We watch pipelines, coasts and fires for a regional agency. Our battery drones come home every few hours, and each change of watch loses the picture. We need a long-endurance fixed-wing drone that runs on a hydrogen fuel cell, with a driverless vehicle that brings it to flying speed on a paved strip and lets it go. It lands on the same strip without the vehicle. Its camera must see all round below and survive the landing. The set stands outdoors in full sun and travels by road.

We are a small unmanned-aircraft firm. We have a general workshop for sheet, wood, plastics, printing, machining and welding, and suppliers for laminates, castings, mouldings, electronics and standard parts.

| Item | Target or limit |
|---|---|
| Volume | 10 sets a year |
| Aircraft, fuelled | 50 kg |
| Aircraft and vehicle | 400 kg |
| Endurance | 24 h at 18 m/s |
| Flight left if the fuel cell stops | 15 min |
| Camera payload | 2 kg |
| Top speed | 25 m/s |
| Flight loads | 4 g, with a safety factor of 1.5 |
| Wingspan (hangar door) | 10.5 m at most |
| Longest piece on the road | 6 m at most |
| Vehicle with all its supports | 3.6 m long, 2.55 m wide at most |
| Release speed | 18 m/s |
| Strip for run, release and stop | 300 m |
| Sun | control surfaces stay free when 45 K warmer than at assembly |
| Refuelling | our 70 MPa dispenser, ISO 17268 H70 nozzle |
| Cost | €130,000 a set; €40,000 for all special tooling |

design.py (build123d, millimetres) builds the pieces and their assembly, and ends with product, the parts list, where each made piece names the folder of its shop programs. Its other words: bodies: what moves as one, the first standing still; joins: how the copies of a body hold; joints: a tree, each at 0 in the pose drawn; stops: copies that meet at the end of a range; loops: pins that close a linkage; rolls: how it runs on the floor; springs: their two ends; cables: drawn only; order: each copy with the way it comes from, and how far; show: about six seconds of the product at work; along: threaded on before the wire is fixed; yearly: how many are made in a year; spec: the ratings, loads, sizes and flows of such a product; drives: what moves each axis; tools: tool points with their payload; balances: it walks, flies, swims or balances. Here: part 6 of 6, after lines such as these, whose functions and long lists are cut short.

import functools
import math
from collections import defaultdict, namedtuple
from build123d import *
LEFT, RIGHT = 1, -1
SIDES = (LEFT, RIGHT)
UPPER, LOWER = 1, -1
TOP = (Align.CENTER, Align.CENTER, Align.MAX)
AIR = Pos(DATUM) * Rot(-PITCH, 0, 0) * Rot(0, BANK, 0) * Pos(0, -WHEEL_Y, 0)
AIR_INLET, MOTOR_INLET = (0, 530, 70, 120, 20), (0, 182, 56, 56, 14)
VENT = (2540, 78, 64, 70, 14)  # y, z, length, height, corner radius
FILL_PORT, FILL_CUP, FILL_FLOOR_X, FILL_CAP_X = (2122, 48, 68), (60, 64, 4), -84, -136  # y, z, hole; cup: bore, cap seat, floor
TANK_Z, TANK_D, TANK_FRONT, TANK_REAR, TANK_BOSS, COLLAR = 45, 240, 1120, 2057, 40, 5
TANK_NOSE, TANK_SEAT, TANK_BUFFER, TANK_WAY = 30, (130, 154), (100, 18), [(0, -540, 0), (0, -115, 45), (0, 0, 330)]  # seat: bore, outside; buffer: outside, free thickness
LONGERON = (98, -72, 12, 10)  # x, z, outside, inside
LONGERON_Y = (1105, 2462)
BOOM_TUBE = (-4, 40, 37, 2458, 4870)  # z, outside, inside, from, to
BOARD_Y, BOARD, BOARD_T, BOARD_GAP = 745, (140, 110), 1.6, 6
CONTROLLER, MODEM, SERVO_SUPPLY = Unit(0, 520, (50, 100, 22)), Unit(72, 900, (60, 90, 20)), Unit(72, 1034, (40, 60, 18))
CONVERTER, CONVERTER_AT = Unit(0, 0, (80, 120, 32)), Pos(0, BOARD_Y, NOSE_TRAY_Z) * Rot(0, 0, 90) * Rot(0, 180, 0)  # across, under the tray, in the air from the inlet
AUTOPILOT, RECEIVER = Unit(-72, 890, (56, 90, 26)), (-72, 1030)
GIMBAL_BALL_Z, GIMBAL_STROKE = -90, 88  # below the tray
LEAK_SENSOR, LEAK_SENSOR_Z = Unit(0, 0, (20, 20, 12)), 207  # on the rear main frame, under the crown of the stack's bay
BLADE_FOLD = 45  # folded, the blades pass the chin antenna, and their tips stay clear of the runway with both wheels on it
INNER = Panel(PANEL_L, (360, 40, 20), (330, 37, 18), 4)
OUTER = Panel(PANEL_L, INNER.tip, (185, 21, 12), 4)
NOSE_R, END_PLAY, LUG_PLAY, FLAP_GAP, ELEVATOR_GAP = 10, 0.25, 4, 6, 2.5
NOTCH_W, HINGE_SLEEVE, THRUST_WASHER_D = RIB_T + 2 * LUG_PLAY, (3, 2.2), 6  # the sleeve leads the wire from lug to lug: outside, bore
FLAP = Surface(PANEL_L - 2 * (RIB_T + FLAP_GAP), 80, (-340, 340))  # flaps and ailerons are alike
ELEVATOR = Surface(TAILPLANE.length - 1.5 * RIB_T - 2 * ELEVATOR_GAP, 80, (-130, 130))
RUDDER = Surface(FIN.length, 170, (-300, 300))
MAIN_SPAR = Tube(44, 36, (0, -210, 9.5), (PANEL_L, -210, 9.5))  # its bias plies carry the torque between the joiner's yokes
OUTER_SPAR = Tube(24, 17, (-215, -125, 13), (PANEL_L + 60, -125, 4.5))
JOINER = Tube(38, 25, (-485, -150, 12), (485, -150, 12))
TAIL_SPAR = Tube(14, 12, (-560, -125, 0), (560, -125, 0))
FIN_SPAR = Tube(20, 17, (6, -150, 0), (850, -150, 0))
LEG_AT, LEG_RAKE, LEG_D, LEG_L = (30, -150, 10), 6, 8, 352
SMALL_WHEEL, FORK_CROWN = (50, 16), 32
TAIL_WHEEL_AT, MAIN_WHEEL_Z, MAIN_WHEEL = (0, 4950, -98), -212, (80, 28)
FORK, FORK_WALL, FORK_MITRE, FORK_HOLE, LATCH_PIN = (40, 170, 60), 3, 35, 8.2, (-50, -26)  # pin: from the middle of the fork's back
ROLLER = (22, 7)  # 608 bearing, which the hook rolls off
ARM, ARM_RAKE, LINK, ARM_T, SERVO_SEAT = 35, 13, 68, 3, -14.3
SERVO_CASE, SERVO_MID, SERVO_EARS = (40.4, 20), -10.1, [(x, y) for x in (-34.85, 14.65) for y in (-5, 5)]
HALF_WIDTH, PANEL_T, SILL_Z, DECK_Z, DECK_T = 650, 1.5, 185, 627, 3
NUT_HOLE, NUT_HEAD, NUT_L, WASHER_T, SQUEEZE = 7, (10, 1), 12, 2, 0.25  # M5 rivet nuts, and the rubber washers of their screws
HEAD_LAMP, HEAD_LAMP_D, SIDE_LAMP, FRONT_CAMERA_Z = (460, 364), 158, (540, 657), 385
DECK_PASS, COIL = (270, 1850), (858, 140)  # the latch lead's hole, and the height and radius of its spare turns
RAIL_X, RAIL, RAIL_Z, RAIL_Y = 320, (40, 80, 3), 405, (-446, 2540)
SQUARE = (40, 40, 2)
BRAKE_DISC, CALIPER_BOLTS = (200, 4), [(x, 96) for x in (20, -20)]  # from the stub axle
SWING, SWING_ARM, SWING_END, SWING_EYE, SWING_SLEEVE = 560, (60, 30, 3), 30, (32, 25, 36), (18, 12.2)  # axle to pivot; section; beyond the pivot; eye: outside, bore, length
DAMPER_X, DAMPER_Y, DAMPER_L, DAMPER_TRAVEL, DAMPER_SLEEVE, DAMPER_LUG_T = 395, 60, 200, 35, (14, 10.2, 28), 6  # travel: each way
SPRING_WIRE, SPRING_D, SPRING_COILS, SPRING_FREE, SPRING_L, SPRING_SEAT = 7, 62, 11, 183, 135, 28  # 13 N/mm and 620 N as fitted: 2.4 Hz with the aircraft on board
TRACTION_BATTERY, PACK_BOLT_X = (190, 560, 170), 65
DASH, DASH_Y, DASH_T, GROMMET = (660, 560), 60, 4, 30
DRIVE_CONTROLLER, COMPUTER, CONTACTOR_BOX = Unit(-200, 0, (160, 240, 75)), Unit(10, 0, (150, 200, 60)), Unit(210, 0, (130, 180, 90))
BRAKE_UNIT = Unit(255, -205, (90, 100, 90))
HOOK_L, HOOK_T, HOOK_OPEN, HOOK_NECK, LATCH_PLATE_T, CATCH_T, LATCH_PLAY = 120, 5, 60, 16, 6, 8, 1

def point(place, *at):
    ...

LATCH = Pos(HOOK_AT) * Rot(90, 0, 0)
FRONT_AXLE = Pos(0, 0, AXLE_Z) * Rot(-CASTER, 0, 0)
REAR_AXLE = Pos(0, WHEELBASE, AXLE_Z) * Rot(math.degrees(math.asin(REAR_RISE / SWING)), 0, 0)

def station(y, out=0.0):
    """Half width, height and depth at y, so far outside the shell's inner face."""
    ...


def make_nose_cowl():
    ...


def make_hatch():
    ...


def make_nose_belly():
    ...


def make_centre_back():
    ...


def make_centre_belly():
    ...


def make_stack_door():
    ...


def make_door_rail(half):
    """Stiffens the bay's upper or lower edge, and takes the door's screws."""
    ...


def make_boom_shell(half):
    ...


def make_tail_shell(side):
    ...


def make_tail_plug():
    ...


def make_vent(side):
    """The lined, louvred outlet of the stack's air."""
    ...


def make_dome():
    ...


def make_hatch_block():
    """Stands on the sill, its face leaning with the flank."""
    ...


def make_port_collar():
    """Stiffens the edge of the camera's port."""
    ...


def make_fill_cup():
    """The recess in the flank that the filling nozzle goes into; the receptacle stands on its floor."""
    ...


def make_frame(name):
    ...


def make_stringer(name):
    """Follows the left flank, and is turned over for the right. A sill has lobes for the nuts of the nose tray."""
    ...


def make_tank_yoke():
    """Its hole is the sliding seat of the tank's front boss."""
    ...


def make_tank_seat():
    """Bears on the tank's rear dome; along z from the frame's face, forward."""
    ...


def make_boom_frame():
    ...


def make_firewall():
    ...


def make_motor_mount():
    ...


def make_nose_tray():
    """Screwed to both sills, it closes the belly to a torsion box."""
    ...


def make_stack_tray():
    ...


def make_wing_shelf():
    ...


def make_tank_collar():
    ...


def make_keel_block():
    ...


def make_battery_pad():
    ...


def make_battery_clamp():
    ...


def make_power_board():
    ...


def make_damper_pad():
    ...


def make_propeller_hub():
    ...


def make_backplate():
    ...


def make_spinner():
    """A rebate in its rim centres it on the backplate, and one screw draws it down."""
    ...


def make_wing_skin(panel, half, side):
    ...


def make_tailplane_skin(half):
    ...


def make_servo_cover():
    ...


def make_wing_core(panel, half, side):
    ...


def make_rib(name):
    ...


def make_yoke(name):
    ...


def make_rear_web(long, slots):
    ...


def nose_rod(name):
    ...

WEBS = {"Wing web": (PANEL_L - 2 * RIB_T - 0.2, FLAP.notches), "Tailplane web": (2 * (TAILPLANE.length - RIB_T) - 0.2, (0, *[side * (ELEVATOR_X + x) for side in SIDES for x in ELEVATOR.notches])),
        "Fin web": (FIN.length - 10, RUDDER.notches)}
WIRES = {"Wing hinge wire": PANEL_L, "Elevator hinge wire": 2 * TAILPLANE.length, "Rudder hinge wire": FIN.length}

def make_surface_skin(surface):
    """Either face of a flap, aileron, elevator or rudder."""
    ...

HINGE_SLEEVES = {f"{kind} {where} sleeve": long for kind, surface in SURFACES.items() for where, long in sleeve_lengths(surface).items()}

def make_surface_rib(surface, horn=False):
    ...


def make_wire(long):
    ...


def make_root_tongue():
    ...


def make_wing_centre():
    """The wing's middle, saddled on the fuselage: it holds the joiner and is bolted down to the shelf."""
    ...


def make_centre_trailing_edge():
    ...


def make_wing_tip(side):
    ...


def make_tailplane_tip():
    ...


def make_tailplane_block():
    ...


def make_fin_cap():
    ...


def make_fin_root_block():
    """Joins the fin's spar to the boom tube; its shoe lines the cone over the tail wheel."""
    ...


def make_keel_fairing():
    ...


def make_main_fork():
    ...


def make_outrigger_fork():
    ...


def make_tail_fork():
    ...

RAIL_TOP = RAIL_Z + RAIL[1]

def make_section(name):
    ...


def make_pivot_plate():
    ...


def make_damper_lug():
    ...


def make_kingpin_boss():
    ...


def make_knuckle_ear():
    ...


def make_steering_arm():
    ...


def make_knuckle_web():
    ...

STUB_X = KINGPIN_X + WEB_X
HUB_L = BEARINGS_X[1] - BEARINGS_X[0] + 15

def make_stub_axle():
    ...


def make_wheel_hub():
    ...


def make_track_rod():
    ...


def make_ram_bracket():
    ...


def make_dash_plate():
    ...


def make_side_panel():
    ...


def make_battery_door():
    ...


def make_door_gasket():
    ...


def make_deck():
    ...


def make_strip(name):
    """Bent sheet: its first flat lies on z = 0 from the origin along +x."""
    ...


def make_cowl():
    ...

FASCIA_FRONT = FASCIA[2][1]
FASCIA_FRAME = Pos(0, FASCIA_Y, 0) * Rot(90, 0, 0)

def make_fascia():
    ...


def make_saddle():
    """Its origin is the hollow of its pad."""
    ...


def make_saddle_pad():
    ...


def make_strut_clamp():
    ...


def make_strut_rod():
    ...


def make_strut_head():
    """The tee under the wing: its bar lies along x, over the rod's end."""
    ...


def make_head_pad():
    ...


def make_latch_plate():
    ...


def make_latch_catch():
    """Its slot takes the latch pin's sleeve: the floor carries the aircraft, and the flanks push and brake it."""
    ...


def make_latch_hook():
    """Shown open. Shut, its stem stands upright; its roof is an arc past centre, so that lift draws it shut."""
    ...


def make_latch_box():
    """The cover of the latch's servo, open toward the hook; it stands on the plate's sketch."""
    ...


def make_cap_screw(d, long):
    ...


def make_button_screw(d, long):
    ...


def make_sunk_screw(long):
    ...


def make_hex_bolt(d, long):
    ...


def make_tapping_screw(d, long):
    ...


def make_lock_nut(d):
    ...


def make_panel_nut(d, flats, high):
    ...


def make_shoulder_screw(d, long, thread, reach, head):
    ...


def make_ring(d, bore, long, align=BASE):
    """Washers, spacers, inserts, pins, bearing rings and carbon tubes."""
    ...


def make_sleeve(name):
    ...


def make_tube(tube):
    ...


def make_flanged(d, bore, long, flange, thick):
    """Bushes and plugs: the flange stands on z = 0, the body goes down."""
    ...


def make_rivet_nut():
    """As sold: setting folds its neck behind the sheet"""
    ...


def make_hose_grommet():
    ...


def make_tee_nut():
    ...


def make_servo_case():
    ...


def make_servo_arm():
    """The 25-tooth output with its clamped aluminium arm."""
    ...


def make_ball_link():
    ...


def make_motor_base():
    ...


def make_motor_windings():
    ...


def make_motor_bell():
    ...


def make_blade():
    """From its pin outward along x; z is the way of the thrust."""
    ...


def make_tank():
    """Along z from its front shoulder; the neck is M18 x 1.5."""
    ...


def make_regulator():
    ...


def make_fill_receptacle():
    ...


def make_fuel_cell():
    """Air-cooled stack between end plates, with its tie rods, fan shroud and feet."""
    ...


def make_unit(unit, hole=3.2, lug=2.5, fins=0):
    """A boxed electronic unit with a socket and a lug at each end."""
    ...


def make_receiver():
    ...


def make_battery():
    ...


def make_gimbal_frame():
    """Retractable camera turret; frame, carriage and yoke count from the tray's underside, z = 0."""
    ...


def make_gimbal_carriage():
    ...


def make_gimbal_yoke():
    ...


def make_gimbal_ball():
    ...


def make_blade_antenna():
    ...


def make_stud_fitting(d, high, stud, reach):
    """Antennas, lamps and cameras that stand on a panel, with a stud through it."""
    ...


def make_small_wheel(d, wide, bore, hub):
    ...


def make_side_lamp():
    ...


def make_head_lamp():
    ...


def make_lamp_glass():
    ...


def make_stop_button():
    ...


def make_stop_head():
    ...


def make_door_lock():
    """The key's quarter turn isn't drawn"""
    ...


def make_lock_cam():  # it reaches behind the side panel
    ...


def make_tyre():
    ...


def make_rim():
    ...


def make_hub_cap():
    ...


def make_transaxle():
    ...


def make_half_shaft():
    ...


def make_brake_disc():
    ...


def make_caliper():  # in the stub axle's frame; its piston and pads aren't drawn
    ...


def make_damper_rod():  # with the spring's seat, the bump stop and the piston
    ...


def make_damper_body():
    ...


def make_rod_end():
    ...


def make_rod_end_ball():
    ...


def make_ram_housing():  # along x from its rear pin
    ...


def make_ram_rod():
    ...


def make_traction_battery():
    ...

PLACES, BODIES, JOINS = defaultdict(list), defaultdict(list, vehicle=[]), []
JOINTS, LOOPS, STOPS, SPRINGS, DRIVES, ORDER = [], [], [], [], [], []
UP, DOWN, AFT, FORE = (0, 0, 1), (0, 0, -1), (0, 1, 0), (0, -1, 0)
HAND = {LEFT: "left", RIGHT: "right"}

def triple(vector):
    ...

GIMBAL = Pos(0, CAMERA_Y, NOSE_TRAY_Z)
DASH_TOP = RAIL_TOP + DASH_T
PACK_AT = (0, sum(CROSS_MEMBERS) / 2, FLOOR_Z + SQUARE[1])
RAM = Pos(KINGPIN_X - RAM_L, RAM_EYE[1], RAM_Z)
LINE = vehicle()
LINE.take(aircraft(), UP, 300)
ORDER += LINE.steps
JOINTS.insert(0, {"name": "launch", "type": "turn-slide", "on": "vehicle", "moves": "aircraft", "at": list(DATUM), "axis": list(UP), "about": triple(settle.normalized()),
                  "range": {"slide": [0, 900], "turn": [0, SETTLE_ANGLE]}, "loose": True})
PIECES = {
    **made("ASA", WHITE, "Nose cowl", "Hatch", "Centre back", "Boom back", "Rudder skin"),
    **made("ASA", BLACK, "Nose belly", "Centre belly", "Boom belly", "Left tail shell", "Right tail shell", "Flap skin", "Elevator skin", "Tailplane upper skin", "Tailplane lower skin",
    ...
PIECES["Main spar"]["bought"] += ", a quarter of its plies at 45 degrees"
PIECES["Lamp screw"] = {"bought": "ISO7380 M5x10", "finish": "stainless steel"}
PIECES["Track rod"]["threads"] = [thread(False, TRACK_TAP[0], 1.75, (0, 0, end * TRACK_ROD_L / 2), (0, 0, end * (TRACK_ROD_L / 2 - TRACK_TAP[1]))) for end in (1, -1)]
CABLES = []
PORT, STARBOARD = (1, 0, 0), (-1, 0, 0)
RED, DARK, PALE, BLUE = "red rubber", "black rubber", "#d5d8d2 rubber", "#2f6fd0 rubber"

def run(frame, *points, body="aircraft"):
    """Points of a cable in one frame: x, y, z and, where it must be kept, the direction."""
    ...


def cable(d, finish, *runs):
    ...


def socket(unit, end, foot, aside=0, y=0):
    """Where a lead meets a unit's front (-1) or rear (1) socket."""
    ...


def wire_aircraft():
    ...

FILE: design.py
def wire_vehicle():
    def line(*points):
        return run(Location(), *points, body="vehicle")

    def at(unit, end, aside=0):
        return socket(unit, end, DASH_TOP, aside, DASH_Y)

    def rear(*points):
        return run(REAR_AXLE, *points, body="rear axle")
    lid, pack, level = DASH_TOP + 0.75 * COMPUTER.size[2], PACK_AT[1] - TRACTION_BATTERY[1] / 2 - 15, DASH_TOP + 36
    for x, finish in ((7, RED), (-7, DARK)):
        cable(12, finish, line((x, pack, PACK_AT[2] + 150, FORE), (60 + x, 420, level), (*at(CONTACTOR_BOX, 1, x), FORE)))
        cable(12, finish, line((CONTACTOR_BOX.x - 25 + x, DASH_Y + 90, level + 15, AFT), (10, 290 + x, level + 15, STARBOARD), (*at(DRIVE_CONTROLLER, 1, -x), FORE)))
    for z in (-11, 0, 11):
        cable(10, "#e0701c rubber", line((DRIVE_CONTROLLER.x - 50, DASH_Y + 120, level + z, AFT), (-270, 360, level + z, AFT), (-280, 700, 430 + z, AFT), (-280, 1330, 430 + z, AFT), (0, 1720, 460 + z)),
              rear((150 + z, -170, 110, DOWN)))
    alongside = [(275, 360, level, AFT), (280, 700, 430, AFT), (280, 1330, 430, AFT)]  # between battery and rail
    cable(6, DARK, line((*at(COMPUTER, 1, 8), AFT), *alongside, (270, 1800, 420)), rear((270, -170, 88, DOWN)))
    cable(7, RED, line((*at(CONTACTOR_BOX, -1), FORE), (110, -90, level, STARBOARD), (*at(COMPUTER, -1, 6), AFT)))
    cable(5, DARK, line((*at(COMPUTER, -1, -6), FORE), (-130, -130, level, STARBOARD), (*at(DRIVE_CONTROLLER, -1), AFT)))
    cable(6, DARK, line((COMPUTER.x + 50, DASH_Y - 100, level, FORE), (140, -110, level + 20), (*tuple(RAM.position)[:2], RAIL_TOP, DOWN), (170, -170, 380)),
          run(FRONT_AXLE * RAM, (110, -40, 19, DOWN), body="steering ram"))
    top, (x, y) = DASH_TOP + BRAKE_UNIT.size[2], (BRAKE_UNIT.x, DASH_Y + BRAKE_UNIT.y)
    cable(7, RED, line((CONTACTOR_BOX.x + 52, DASH_Y - CONTACTOR_BOX.size[1] / 2, level + 9, FORE), (*at(BRAKE_UNIT, 1), FORE)))
    cable(4, DARK, line((COMPUTER.x + 25, DASH_Y - 100, level, FORE), (120, -215, level), (200, -240, level + 5, PORT), (*at(BRAKE_UNIT, -1), AFT)))
    for side in SIDES:  # brake hoses
        cable(8, DARK, line((x + side * 25, y, top, UP), (x + side * 65, y - 5, top + 30, (side, 0, 0)), (side * 375, y - 15, top - 10), (side * 410, y - 10, 460, DOWN)),
              run(FRONT_AXLE, (side * (STUB_X + 28), -12, CALIPER_BOLTS[0][1] + 13, DOWN), body=f"{HAND[side]} knuckle"))
    cable(8, DARK, line((x + 35, y + 35, top, UP), (295, y + 75, top + 30, AFT), (295, 160, top - 10, AFT), *[(u, v, w + 10, along) for u, v, w, along in alongside], (240, 1800, 470), (200, 2060, 400)), rear((200, 0, 30, DOWN)))
    fittings = [*[(FASCIA_FRAME * Pos(side * HEAD_LAMP[0], HEAD_LAMP[1], FASCIA_FRONT), 62) for side in SIDES], (FASCIA_FRAME * Pos(0, FRONT_CAMERA_Z, FASCIA_FRONT), 30),
                *[(place, 20) for place in PLACES["Side lamp"]], *[(place, 14) for place in PLACES["Roof antenna"]], (PLACES["Whip antenna"][0], 10)]
    for k, (place, depth) in enumerate(fittings):
        x, y = COMPUTER.x + place.position.X / 9, DASH_Y - 80 + 16 * k
        over = [(0.7 * place.position.X, -290, lid + 110)] if place.position.Z < lid else []  # the lamps' and the camera's leads climb over the units
        cable(4, DARK, run(place, (0, 0, -depth, DOWN), (0, 0, -depth - 40, DOWN), body="vehicle"), line(*over, (x, y, lid + 110, DOWN), (x, y, lid, DOWN)))
    cable(5, "#d8b020 rubber", run(PLACES["Stop button"][0], (0, 0, -46, DOWN), body="vehicle"), line((CONTACTOR_BOX.x, DASH_Y, DASH_TOP + CONTACTOR_BOX.size[2], DOWN)))
    (x, y), (z, r) = DECK_PASS, COIL
    turns = [(x - r + (r - k) * math.cos(k * math.pi / 2), y - 3 * k, z + (r - k) * math.sin(k * math.pi / 2), (-math.sin(k * math.pi / 2), 0, math.cos(k * math.pi / 2))) for k in range(7)]
    cable(7, PALE, line((*at(COMPUTER, 1, -8), AFT), *[(u, v, w - 10, along) for u, v, w, along in alongside], (285, 1700, 470), (x, y, DECK_Z - 40, UP), *turns, (40, 1760, 735), (30, 1480, 760, FORE), (28, 1410, 960, UP), (24, 1340, 1130), (5, 1280, 1215)),
          run(LATCH, (-35, -LINK + SERVO_MID - SERVO_CASE[0] / 2, 0, AFT), body="vehicle"))


wire_aircraft()
wire_vehicle()


def copies(piece, shape):
    return [place * shape for place in PLACES[piece]]


if __name__ == "__main__":
    assembly = Compound(children=[
        *copies("Nose cowl", make_nose_cowl()),  # Nose cowl
        *copies("Hatch", make_hatch()),  # Hatch
        *copies("Nose belly", make_nose_belly()),  # Nose belly
        *copies("Centre back", make_centre_back()),  # Centre back
        *copies("Centre belly", make_centre_belly()),  # Centre belly
        *copies("Boom back", make_boom_shell(UPPER)),  # Boom back
        *copies("Boom belly", make_boom_shell(LOWER)),  # Boom belly
        *copies("Left tail shell", make_tail_shell(LEFT)),  # Left tail shell
        *copies("Left vent", make_vent(LEFT)),  # Left vent
        *copies("Right tail shell", make_tail_shell(RIGHT)),  # Right tail shell
        *copies("Right vent", make_vent(RIGHT)),  # Right vent
        *copies("Upper door rail", make_door_rail(UPPER)),  # Upper door rail
        *copies("Lower door rail", make_door_rail(LOWER)),  # Lower door rail
        *copies("Stack door", make_stack_door()),  # Stack door
        *copies("Tail plug", make_tail_plug()),  # Tail plug
        *copies("Dome", make_dome()),  # Dome
        *copies("Hatch block", make_hatch_block()),  # Hatch block
        *copies("Port collar", make_port_collar()),  # Port collar
        *copies("Fill cup", make_fill_cup()),  # Fill cup
        *copies("Sill", make_stringer("Sill")),  # Sill
        *copies("Left stringer", make_stringer("Left stringer")),  # Left stringer
        *copies("Right front stringer", make_stringer("Right front stringer")),  # Right front stringer
        *copies("Right rear stringer", make_stringer("Right rear stringer")),  # Right rear stringer
        *copies("Boom stringer", make_stringer("Boom stringer")),  # Boom stringer
        *copies("Nose frame", make_frame("Nose frame")),  # Nose frame
        *copies("Tank frame", make_frame("Tank frame")),  # Tank frame
        *copies("Front saddle frame", make_frame("Front saddle frame")),  # Front saddle frame
        *copies("Hatch frame", make_frame("Hatch frame")),  # Hatch frame
        *copies("Front main frame", make_frame("Front main frame")),  # Front main frame
        *copies("Rear main frame", make_frame("Rear main frame")),  # Rear main frame
        *copies("Rear saddle frame", make_frame("Rear saddle frame")),  # Rear saddle frame
        *copies("Stack frame", make_frame("Stack frame")),  # Stack frame
        *copies("Middle boom frame", make_frame("Middle boom frame")),  # Middle boom frame
        *copies("Tail frame", make_frame("Tail frame")),  # Tail frame
        *copies("Boom frame", make_boom_frame()),  # Boom frame
        *copies("Motor mount", make_motor_mount()),  # Motor mount
        *copies("Firewall", make_firewall()),  # Firewall
        *copies("Nose tray", make_nose_tray()),  # Nose tray
        *copies("Stack tray", make_stack_tray()),  # Stack tray
        *copies("Wing shelf", make_wing_shelf()),  # Wing shelf
        *copies("Tank collar", make_tank_collar()),  # Tank collar
        *copies("Tank seat", make_tank_seat()),  # Tank seat
        *copies("Tank yoke", make_tank_yoke()),  # Tank yoke
        *copies("Tank buffer", make_ring(TANK_BUFFER[0], TANK_BOSS + 1, TANK_BUFFER[1])),  # Tank buffer
        *copies("Left inner upper core", make_wing_core(INNER, UPPER, LEFT)),  # Left inner upper core
        *copies("Left inner lower core", make_wing_core(INNER, LOWER, LEFT)),  # Left inner lower core
        *copies("Left outer upper core", make_wing_core(OUTER, UPPER, LEFT)),  # Left outer upper core
        *copies("Left outer lower core", make_wing_core(OUTER, LOWER, LEFT)),  # Left outer lower core
        *copies("Right inner upper core", make_wing_core(INNER, UPPER, RIGHT)),  # Right inner upper core
        *copies("Right inner lower core", make_wing_core(INNER, LOWER, RIGHT)),  # Right inner lower core
        *copies("Right outer upper core", make_wing_core(OUTER, UPPER, RIGHT)),  # Right outer upper core
        *copies("Right outer lower core", make_wing_core(OUTER, LOWER, RIGHT)),  # Right outer lower core
        *copies("Keel block", make_keel_block()),  # Keel block
        *copies("Battery clamp", make_battery_clamp()),  # Battery clamp
        *copies("Power board", make_power_board()),  # Power board
        *copies("Damper pad", make_damper_pad()),  # Damper pad
        *copies("Battery pad", make_battery_pad()),  # Battery pad
        *copies("Propeller hub", make_propeller_hub()),  # Propeller hub
        *copies("Backplate", make_backplate()),  # Backplate
        *copies("Spinner", make_spinner()),  # Spinner
        *copies("Left inner upper skin", make_wing_skin(INNER, UPPER, LEFT)),  # Left inner upper skin
        *copies("Left inner lower skin", make_wing_skin(INNER, LOWER, LEFT)),  # Left inner lower skin
        *copies("Left outer upper skin", make_wing_skin(OUTER, UPPER, LEFT)),  # Left outer upper skin
        *copies("Left outer lower skin", make_wing_skin(OUTER, LOWER, LEFT)),  # Left outer lower skin
        *copies("Left wing tip", make_wing_tip(LEFT)),  # Left wing tip
        *copies("Right inner upper skin", make_wing_skin(INNER, UPPER, RIGHT)),  # Right inner upper skin
        *copies("Right inner lower skin", make_wing_skin(INNER, LOWER, RIGHT)),  # Right inner lower skin
        *copies("Right outer upper skin", make_wing_skin(OUTER, UPPER, RIGHT)),  # Right outer upper skin
        *copies("Right outer lower skin", make_wing_skin(OUTER, LOWER, RIGHT)),  # Right outer lower skin
        *copies("Right wing tip", make_wing_tip(RIGHT)),  # Right wing tip
        *copies("Tailplane upper skin", make_tailplane_skin(UPPER)),  # Tailplane upper skin
        *copies("Tailplane lower skin", make_tailplane_skin(LOWER)),  # Tailplane lower skin
        *copies("Root rib", make_rib("Root rib")),  # Root rib
        *copies("Joiner rib", make_rib("Joiner rib")),  # Joiner rib
        *copies("Inner rib A", make_rib("Inner rib A")),  # Inner rib A
        *copies("Flap servo rib", make_rib("Flap servo rib")),  # Flap servo rib
        *copies("Inner rib B", make_rib("Inner rib B")),  # Inner rib B
        *copies("Stub rib", make_rib("Stub rib")),  # Stub rib
        *copies("Knee rib", make_rib("Knee rib")),  # Knee rib
        *copies("Outer rib A", make_rib("Outer rib A")),  # Outer rib A
        *copies("Outer rib C", make_rib("Outer rib C")),  # Outer rib C
        *copies("Aileron servo rib", make_rib("Aileron servo rib")),  # Aileron servo rib
        *copies("Outer rib D", make_rib("Outer rib D")),  # Outer rib D
        *copies("Tip rib", make_rib("Tip rib")),  # Tip rib
        *copies("Elevator servo rib", make_rib("Elevator servo rib")),  # Elevator servo rib
        *copies("Inner elevator rib", make_rib("Inner elevator rib")),  # Inner elevator rib
        *copies("Outer elevator rib", make_rib("Outer elevator rib")),  # Outer elevator rib
        *copies("Tailplane rib", make_rib("Tailplane rib")),  # Tailplane rib
        *copies("Lower fin rib", make_rib("Lower fin rib")),  # Lower fin rib
        *copies("Rudder servo rib", make_rib("Rudder servo rib")),  # Rudder servo rib
        *copies("Upper fin rib", make_rib("Upper fin rib")),  # Upper fin rib
        *copies("Root yoke", make_yoke("Root yoke")),  # Root yoke
        *copies("Joiner yoke", make_yoke("Joiner yoke")),  # Joiner yoke
        *copies("Stub yoke", make_yoke("Stub yoke")),  # Stub yoke
        *copies("Knee yoke", make_yoke("Knee yoke")),  # Knee yoke
        *copies("Servo cover", make_servo_cover()),  # Servo cover
        *copies("Wing web", make_rear_web(*WEBS["Wing web"])),  # Wing web
        *copies("Tailplane web", make_rear_web(*WEBS["Tailplane web"])),  # Tailplane web
        *copies("Fin web", make_rear_web(*WEBS["Fin web"])),  # Fin web
        *copies("Wing hinge wire", make_wire(WIRES["Wing hinge wire"])),  # Wing hinge wire
        *copies("Elevator hinge wire", make_wire(WIRES["Elevator hinge wire"])),  # Elevator hinge wire
        *copies("Rudder hinge wire", make_wire(WIRES["Rudder hinge wire"])),  # Rudder hinge wire
        *copies("Flap skin", make_surface_skin(FLAP)),  # Flap skin
        *copies("Elevator skin", make_surface_skin(ELEVATOR)),  # Elevator skin
        *copies("Rudder skin", make_surface_skin(RUDDER)),  # Rudder skin
        *copies("Flap rib", make_surface_rib(FLAP)),  # Flap rib
        *copies("Flap horn", make_surface_rib(FLAP, horn=True)),  # Flap horn
        *copies("Rudder rib", make_surface_rib(RUDDER)),  # Rudder rib
        *copies("Rudder horn", make_surface_rib(RUDDER, horn=True)),  # Rudder horn
        *copies("Root tongue", make_root_tongue()),  # Root tongue
        *copies("Wing centre", make_wing_centre()),  # Wing centre
        *copies("Centre trailing edge", make_centre_trailing_edge()),  # Centre trailing edge
        *copies("Tailplane tip", make_tailplane_tip()),  # Tailplane tip
        *copies("Tailplane block", make_tailplane_block()),  # Tailplane block
        *copies("Fin cap", make_fin_cap()),  # Fin cap
        *copies("Fin root block", make_fin_root_block()),  # Fin root block
        *copies("Keel fairing", make_keel_fairing()),  # Keel fairing
        *copies("Main fork", make_main_fork()),  # Main fork
        *copies("Outrigger fork", make_outrigger_fork()),  # Outrigger fork
        *copies("Tail fork", make_tail_fork()),  # Tail fork
        *copies("Chassis rail", make_section("Chassis rail")),  # Chassis rail
        *copies("Bumper beam", make_section("Bumper beam")),  # Bumper beam
        *copies("Axle beam", make_section("Axle beam")),  # Axle beam
        *copies("Front arm", make_section("Front arm")),  # Front arm
        *copies("Rear arm", make_section("Rear arm")),  # Rear arm
        *copies("Damper post", make_section("Damper post")),  # Damper post
        *copies("Frame hanger", make_section("Frame hanger")),  # Frame hanger
        *copies("Cross member", make_section("Cross member")),  # Cross member
        *copies("Deck post", make_section("Deck post")),  # Deck post
        *copies("Deck bearer", make_section("Deck bearer")),  # Deck bearer
        *copies("Sill stay", make_section("Sill stay")),  # Sill stay
        *copies("Lip hanger", make_section("Lip hanger")),  # Lip hanger
        *copies("Pivot plate", make_pivot_plate()),  # Pivot plate
        *copies("Damper lug", make_damper_lug()),  # Damper lug
        *copies("Arm eye", make_ring(*SWING_EYE)),  # Arm eye
        *copies("Coil spring", make_ring(SPRING_D, SPRING_D - 2 * SPRING_WIRE, SPRING_L)),  # Coil spring
        *copies("Cradle skid", make_section("Cradle skid")),  # Cradle skid
        *copies("Cradle beam", make_section("Cradle beam")),  # Cradle beam
        *copies("Front post", make_section("Front post")),  # Front post
        *copies("Rear post", make_section("Rear post")),  # Rear post
        *copies("Latch post", make_section("Latch post")),  # Latch post
        *copies("Crossbar", make_section("Crossbar")),  # Crossbar
        *copies("Brace", make_section("Brace")),  # Brace
        *copies("Stay", make_section("Stay")),  # Stay
        *copies("Wing strut", make_section("Wing strut")),  # Wing strut
        *copies("Kingpin boss", make_kingpin_boss()),  # Kingpin boss
        *copies("Knuckle ear", make_knuckle_ear()),  # Knuckle ear
        *copies("Steering arm", make_steering_arm()),  # Steering arm
        *copies("Knuckle web", make_knuckle_web()),  # Knuckle web
        *copies("Stub axle", make_stub_axle()),  # Stub axle
        *copies("Wheel hub", make_wheel_hub()),  # Wheel hub
        *copies("Track rod", make_track_rod()),  # Track rod
        *copies("Ram bracket", make_ram_bracket()),  # Ram bracket
        *copies("Dash plate", make_dash_plate()),  # Dash plate
        *copies("Side panel", make_side_panel()),  # Side panel
        *copies("Battery door", make_battery_door()),  # Battery door
        *copies("Door gasket", make_door_gasket()),  # Door gasket
        *copies("Deck", make_deck()),  # Deck
        *copies("Front lip", make_strip("Front lip")),  # Front lip
        *copies("Rear panel", make_strip("Rear panel")),  # Rear panel
        *copies("Front arch flare", make_strip("Front arch flare")),  # Front arch flare
        *copies("Rear arch flare", make_strip("Rear arch flare")),  # Rear arch flare
        *copies("Fender brow", make_strip("Fender brow")),  # Fender brow
        *copies("Cowl", make_cowl()),  # Cowl
        *copies("Fascia", make_fascia()),  # Fascia
        *copies("Saddle", make_saddle()),  # Saddle
        *copies("Saddle pad", make_saddle_pad()),  # Saddle pad
        *copies("Strut clamp", make_strut_clamp()),  # Strut clamp
        *copies("Strut rod", make_strut_rod()),  # Strut rod
        *copies("Strut head", make_strut_head()),  # Strut head
        *copies("Head pad", make_head_pad()),  # Head pad
        *copies("Latch plate", make_latch_plate()),  # Latch plate
        *copies("Latch catch", make_latch_catch()),  # Latch catch
        *copies("Latch hook", make_latch_hook()),  # Latch hook
        *copies("Latch box", make_latch_box()),  # Latch box
        *copies("Main spar", make_tube(MAIN_SPAR)),  # Main spar
        *copies("Outer spar", make_tube(OUTER_SPAR)),  # Outer spar
        *copies("Wing joiner", make_tube(JOINER)),  # Wing joiner
        *copies("Tailplane spar", make_tube(TAIL_SPAR)),  # Tailplane spar
        *copies("Fin spar", make_tube(FIN_SPAR)),  # Fin spar
        *copies("Boom tube", make_ring(*BOOM_TUBE[1:3], BOOM_TUBE[4] - BOOM_TUBE[3])),  # Boom tube
        *copies("Longeron", make_ring(*LONGERON[2:], LONGERON_Y[1] - LONGERON_Y[0])),  # Longeron
        *copies("Fin nose rod", make_tube(nose_rod("Fin nose rod"))),  # Fin nose rod
        *copies("Tailplane nose rod", make_tube(nose_rod("Tailplane nose rod"))),  # Tailplane nose rod
        *copies("Outrigger leg", make_ring(LEG_D, 0, LEG_L, TOP)),  # Outrigger leg
        *copies("Servo", make_servo_case()),  # Servo
        *copies("Servo arm", make_servo_arm()),  # Servo arm
        *copies("Strong servo", make_servo_case()),  # Strong servo
        *copies("Strong servo arm", make_servo_arm()),  # Strong servo arm
        *copies("Thrust washer", make_ring(THRUST_WASHER_D, HINGE_SLEEVE[1], LUG_PLAY - END_PLAY)),  # Thrust washer
        *copies("Flap middle sleeve", make_ring(*HINGE_SLEEVE, HINGE_SLEEVES["Flap middle sleeve"])),  # Flap middle sleeve
        *copies("Flap end sleeve", make_ring(*HINGE_SLEEVE, HINGE_SLEEVES["Flap end sleeve"])),  # Flap end sleeve
        *copies("Elevator middle sleeve", make_ring(*HINGE_SLEEVE, HINGE_SLEEVES["Elevator middle sleeve"])),  # Elevator middle sleeve
        *copies("Elevator end sleeve", make_ring(*HINGE_SLEEVE, HINGE_SLEEVES["Elevator end sleeve"])),  # Elevator end sleeve
        *copies("Rudder middle sleeve", make_ring(*HINGE_SLEEVE, HINGE_SLEEVES["Rudder middle sleeve"])),  # Rudder middle sleeve
        *copies("Rudder end sleeve", make_ring(*HINGE_SLEEVE, HINGE_SLEEVES["Rudder end sleeve"])),  # Rudder end sleeve
        *copies("Ball link", make_ball_link()),  # Ball link
        *copies("Pushrod", make_ring(3, 0, LINK - 20, TOP)),  # Pushrod
        *copies("Link screw", make_shoulder_screw(4, 6, 3, 4, 7)),  # Link screw
        *copies("Propeller blade", make_blade()),  # Propeller blade
        *copies("Hydrogen tank", make_tank()),  # Hydrogen tank
        *copies("Flight battery", make_battery()),  # Flight battery
        *copies("Motor base", make_motor_base()),  # Motor base
        *copies("Motor windings", make_motor_windings()),  # Motor windings
        *copies("Motor bell", make_motor_bell()),  # Motor bell
        *copies("Regulator", make_regulator()),  # Regulator
        *copies("Fill receptacle", make_fill_receptacle()),  # Fill receptacle
        *copies("Leak sensor", make_unit(LEAK_SENSOR)),  # Leak sensor
        *copies("Stack converter", make_unit(CONVERTER, lug=5.5, fins=8)),  # Stack converter
        *copies("Fuel cell", make_fuel_cell()),  # Fuel cell
        *copies("Gimbal frame", make_gimbal_frame()),  # Gimbal frame
        *copies("Gimbal carriage", make_gimbal_carriage()),  # Gimbal carriage
        *copies("Gimbal yoke", make_gimbal_yoke()),  # Gimbal yoke
        *copies("Gimbal ball", make_gimbal_ball()),  # Gimbal ball
        *copies("Blade antenna", make_blade_antenna()),  # Blade antenna
        *copies("Motor controller", make_unit(CONTROLLER, lug=5.5, fins=5)),  # Motor controller
        *copies("Modem", make_unit(MODEM)),  # Modem
        *copies("Servo supply", make_unit(SERVO_SUPPLY, fins=4)),  # Servo supply
        *copies("Autopilot", make_unit(AUTOPILOT, hole=0)),  # Autopilot
        *copies("Satellite receiver", make_receiver()),  # Satellite receiver
        *copies("Dome camera", make_stud_fitting(18, 14, 14, 24)),  # Dome camera
        *copies("Chin antenna", make_stud_fitting(9, 85, 6.35, 8)),  # Chin antenna
        *copies("Arming switch", make_stud_fitting(18, 3, 12, 30)),  # Arming switch
        *copies("Fill port plug", make_flanged(FILL_CUP[0], 0, 5, FILL_CUP[1] - 0.5, 1.5)),  # Fill port plug
        *copies("Left tip lamp", make_stud_fitting(18, 16, 12, 14)),  # Left tip lamp
        *copies("Right tip lamp", make_stud_fitting(18, 16, 12, 14)),  # Right tip lamp
        *copies("Pitot probe", make_ring(5, 2, 130)),  # Pitot probe

        *copies("Small wheel", make_small_wheel(*SMALL_WHEEL, 4, SMALL_WHEEL[1] + 0.2)),  # Small wheel
        *copies("Main wheel", make_small_wheel(*MAIN_WHEEL, 8, FORK[0] - 2 * FORK_WALL - 0.4)),  # Main wheel
        *copies("Tyre", make_tyre()),  # Tyre
        *copies("Hub cap", make_hub_cap()),  # Hub cap
        *copies("Transaxle", make_transaxle()),  # Transaxle
        *copies("Half shaft", make_half_shaft()),  # Half shaft
        *copies("Damper body", make_damper_body()),  # Damper body
        *copies("Damper rod", make_damper_rod()),  # Damper rod
        *copies("Damper sleeve", make_ring(*DAMPER_SLEEVE)),  # Damper sleeve
        *copies("Spring nut", make_ring(SPRING_D, 40, 8)),  # Spring nut
        *copies("Arm bush", make_ring(SWING_EYE[1], SWING_SLEEVE[0] + 0.06, SWING_EYE[2])),  # Arm bush
        *copies("Bush sleeve", make_ring(*SWING_SLEEVE, RAIL[0])),  # Bush sleeve
        *copies("Brake disc", make_brake_disc()),  # Brake disc
        *copies("Brake caliper", make_caliper()),  # Brake caliper
        *copies("Brake unit", make_unit(BRAKE_UNIT, 5.5, 5)),  # Brake unit
        *copies("Rod end", make_rod_end()),  # Rod end
        *copies("Rod end ball", make_rod_end_ball()),  # Rod end ball
        *copies("Ram rod", make_ram_rod()),  # Ram rod
        *copies("Traction battery", make_traction_battery()),  # Traction battery
        *copies("Head lamp", make_head_lamp()),  # Head lamp
        *copies("Side lamp", make_side_lamp()),  # Side lamp
        *copies("Stop button", make_stop_button()),  # Stop button
        *copies("Wheel rim", make_rim()),  # Wheel rim
        *copies("Steering ram", make_ram_housing()),  # Steering ram
        *copies("Head lamp glass", make_lamp_glass()),  # Head lamp glass
        *copies("Stop button head", make_stop_head()),  # Stop button head
        *copies("Door lock", make_door_lock()),  # Door lock
        *copies("Lock cam", make_lock_cam()),  # Lock cam
        *copies("Drive controller", make_unit(DRIVE_CONTROLLER, 5.5, 5, 9)),  # Drive controller
        *copies("Vehicle computer", make_unit(COMPUTER, 5.5, 5, 9)),  # Vehicle computer
        *copies("Contactor box", make_unit(CONTACTOR_BOX, 5.5, 5)),  # Contactor box
        *copies("Front camera", make_stud_fitting(44, 14, 20, 30)),  # Front camera
        *copies("Roof antenna", make_stud_fitting(90, 16, 12, 14)),  # Roof antenna
        *copies("Whip antenna", make_stud_fitting(9, 110, 6.35, 10)),  # Whip antenna
        *copies("Bearing inner ring", make_ring(33.6, 25, 15)),  # Bearing inner ring
        *copies("Bearing outer ring", make_ring(52, 33.6, 15)),  # Bearing outer ring
        *copies("Bearing spacer", make_ring(32, 25.2, HUB_L - 30)),  # Bearing spacer
        *copies("Hub washer", make_ring(30, 10.5, 2.5)),  # Hub washer
        *copies("Kingpin bush", make_flanged(23, 20.04, 20, 30, 1.5)),  # Kingpin bush
        *copies("Kingpin", make_shoulder_screw(20, 100, 16, 22, 30)),  # Kingpin
        *copies("Ram pin", make_shoulder_screw(12, 30, 10, 16, 18)),  # Ram pin
        *copies("Hook pivot", make_shoulder_screw(8, 16, 6, 11, 13)),  # Hook pivot
        *copies("Crush sleeve 12", make_ring(12, 8.4, SQUARE[1] - SQUARE[2], TOP)),  # Crush sleeve 12
        *copies("Crush sleeve 16", make_ring(16, 10.5, SWING_ARM[0] - SWING_ARM[2], TOP)),  # Crush sleeve 16
        *copies("Hose grommet", make_hose_grommet()),  # Hose grommet
        *copies("Rivet nut", make_rivet_nut()),  # Rivet nut
        *copies("Deck grommet", make_flanged(GROMMET, 24, DASH_T, 34, 1.5)),  # Deck grommet
        *copies("Hook spacer", make_ring(14, 8.2, 2.5)),  # Hook spacer
        *copies("Board spacer", make_ring(6, 3.2, BOARD_GAP)),  # Board spacer
        *copies("Roller inner ring", make_ring(12.5, 8, ROLLER[1])),  # Roller inner ring
        *copies("Roller outer ring", make_ring(ROLLER[0], 12.5, ROLLER[1])),  # Roller outer ring
        *copies("Fork spacer", make_sleeve("Fork spacer")),  # Fork spacer
        *copies("Latch collar", make_sleeve("Latch collar")),  # Latch collar
        *copies("Latch sleeve", make_sleeve("Latch sleeve")),  # Latch sleeve
        *copies("Roller washer", make_sleeve("Roller washer")),  # Roller washer
        *copies("Tee nut", make_tee_nut()),  # Tee nut
        *copies("Insert M4", make_ring(5, 4, 6, TOP)),  # Insert M4
        *copies("Insert M5", make_ring(6, 5, 8, TOP)),  # Insert M5
        *copies("Hatch washer", make_ring(9, 4.2, 1.5)),  # Hatch washer
        *copies("Sealing washer", make_ring(14, 5, WASHER_T)),  # Sealing washer
        *copies("Hatch screw", make_button_screw(4, 10)),  # Hatch screw
        *copies("Door screw", make_button_screw(5, 16)),  # Door screw
        *copies("Lamp screw", make_button_screw(5, 10)),  # Lamp screw
        *copies("Tapping screw", make_tapping_screw(2.9, 9.5)),  # Tapping screw
        *copies("Sunk screw", make_sunk_screw(16)),  # Sunk screw
        *copies("Panel screw", make_button_screw(5, 20)),  # Panel screw
        *copies("Set screw", make_ring(6, 0, 10, TOP)),  # Set screw
        *copies("Wheel bolt", make_hex_bolt(12, 20)),  # Wheel bolt
        *copies("Screw M3x8", make_cap_screw(3, 8)),  # Screw M3x8
        *copies("Screw M3x12", make_cap_screw(3, 12)),  # Screw M3x12
        *copies("Screw M3x16", make_cap_screw(3, 16)),  # Screw M3x16
        *copies("Screw M4x10", make_cap_screw(4, 10)),  # Screw M4x10
        *copies("Screw M4x16", make_cap_screw(4, 16)),  # Screw M4x16
        *copies("Screw M4x30", make_cap_screw(4, 30)),  # Screw M4x30
        *copies("Screw M5x16", make_cap_screw(5, 16)),  # Screw M5x16
        *copies("Screw M5x20", make_cap_screw(5, 20)),  # Screw M5x20
        *copies("Screw M5x25", make_cap_screw(5, 25)),  # Screw M5x25
        *copies("Screw M5x30", make_cap_screw(5, 30)),  # Screw M5x30
        *copies("Screw M5x35", make_cap_screw(5, 35)),  # Screw M5x35
        *copies("Screw M5x50", make_cap_screw(5, 50)),  # Screw M5x50
        *copies("Screw M8x16", make_cap_screw(8, 16)),  # Screw M8x16
        *copies("Screw M8x50", make_cap_screw(8, 50)),  # Screw M8x50
        *copies("Screw M8x75", make_cap_screw(8, 75)),  # Screw M8x75
        *copies("Bolt M8x25", make_hex_bolt(8, 25)),  # Bolt M8x25
        *copies("Bolt M8x60", make_hex_bolt(8, 60)),  # Bolt M8x60
        *copies("Bolt M8x65", make_hex_bolt(8, 65)),  # Bolt M8x65
        *copies("Bolt M8x100", make_hex_bolt(8, 100)),  # Bolt M8x100
        *copies("Bolt M10x25", make_hex_bolt(10, 25)),  # Bolt M10x25
        *copies("Bolt M10x55", make_hex_bolt(10, 55)),  # Bolt M10x55
        *copies("Bolt M10x80", make_hex_bolt(10, 80)),  # Bolt M10x80
        *copies("Bolt M12x40", make_hex_bolt(12, 40)),  # Bolt M12x40
        *copies("Bolt M12x70", make_hex_bolt(12, 70)),  # Bolt M12x70
        *copies("Lock nut M3", make_lock_nut(3)),  # Lock nut M3
        *copies("Lock nut M4", make_lock_nut(4)),  # Lock nut M4
        *copies("Lock nut M5", make_lock_nut(5)),  # Lock nut M5
        *copies("Lock nut M8", make_lock_nut(8)),  # Lock nut M8
        *copies("Lock nut M10", make_lock_nut(10)),  # Lock nut M10
        *copies("Lock nut M12", make_lock_nut(12)),  # Lock nut M12
        *copies("Jam nut M3", make_panel_nut(3, 5.5, 2.4)),  # Jam nut M3
        *copies("Jam nut M6", make_panel_nut(6, 10, 3)),  # Jam nut M6
        *copies("Jam nut M12", make_panel_nut(12, 18, 6)),  # Jam nut M12
        *copies("Jam nut M16", make_panel_nut(16, 24, 8)),  # Jam nut M16
        *copies("Antenna nut", make_panel_nut(6.35, 7.9, 1.8)),  # Antenna nut
        *copies("Panel nut M12", make_panel_nut(12, 14, 2)),  # Panel nut M12
        *copies("Panel nut M16", make_panel_nut(16, 19, 3)),  # Panel nut M16
        *copies("Panel nut M20", make_panel_nut(20, 24, 3)),  # Panel nut M20
        *copies("Panel nut M22", make_panel_nut(22, 27, 3)),  # Panel nut M22
    ])

product = {
    "name": "Hydrogen fuel cell fixed-wing drone with launch vehicle",
    "yearly": 10,
    "balances": True,
    "pieces": PIECES,
    "bodies": dict(BODIES),
    "joins": JOINS,
    "joints": JOINTS,
    "loops": LOOPS,
    "stops": STOPS,
    "springs": SPRINGS,
    "drives": DRIVES,
    "tools": [{"on": "Gimbal carriage-1", "at": triple(point(AIR * GIMBAL, 0, 0, -20)), "payload_kg": 2}],
    "rolls": {"along": list(FORE), "wheels": [[name, next(copy for copy in BODIES[name] if copy.startswith("Tyre"))] for name in BODIES if name.endswith(("front wheel", "rear wheel"))]},
    "cables": CABLES,
    "order": ORDER,
    "show": [
        {"move": {"propeller": 1080, "roll": 900, "launch.slide": 500, "left elevator": 15, "right elevator": 15, "left flap": -25, "right flap": -25, "front suspension": -2}, "seconds": 2, "steady": True},
        {"move": {"propeller": 1800, "latch": -HOOK_OPEN, "left aileron": 22, "right aileron": -17, "rudder": 30, "left flap": 0, "right flap": 0, "camera lift": GIMBAL_STROKE,
                  "front suspension": 0, "rear suspension": 2}, "seconds": 1.5, "steady": True},
        {"move": {"propeller": 2520, "rear suspension": 0, "steering": 25, "left aileron": -17, "right aileron": 22, "rudder": -30, "left elevator": -20, "right elevator": -20, "camera pan": 180, "camera tilt": 70}, "seconds": 1.5, "steady": True},
        {"move": {"propeller": 3060, "steering": 0, "left aileron": 0, "right aileron": 0, "rudder": 0, "left elevator": 0, "right elevator": 0, "camera pan": 360, "camera tilt": 30}, "seconds": 1, "steady": True},
        {"move": {"propeller": 3240, "first blade": BLADE_FOLD, "second blade": BLADE_FOLD}, "seconds": 0.7}],
    "spec": {"grams": 400000,
             "flows": [{"of": "air", "bar": 0, "in": triple(point(AIR, *AIR_INLET[:2], 10 - station(AIR_INLET[1])[2])), "out": triple(point(AIR, 70, *VENT[:2])), "bore": 25}]}}
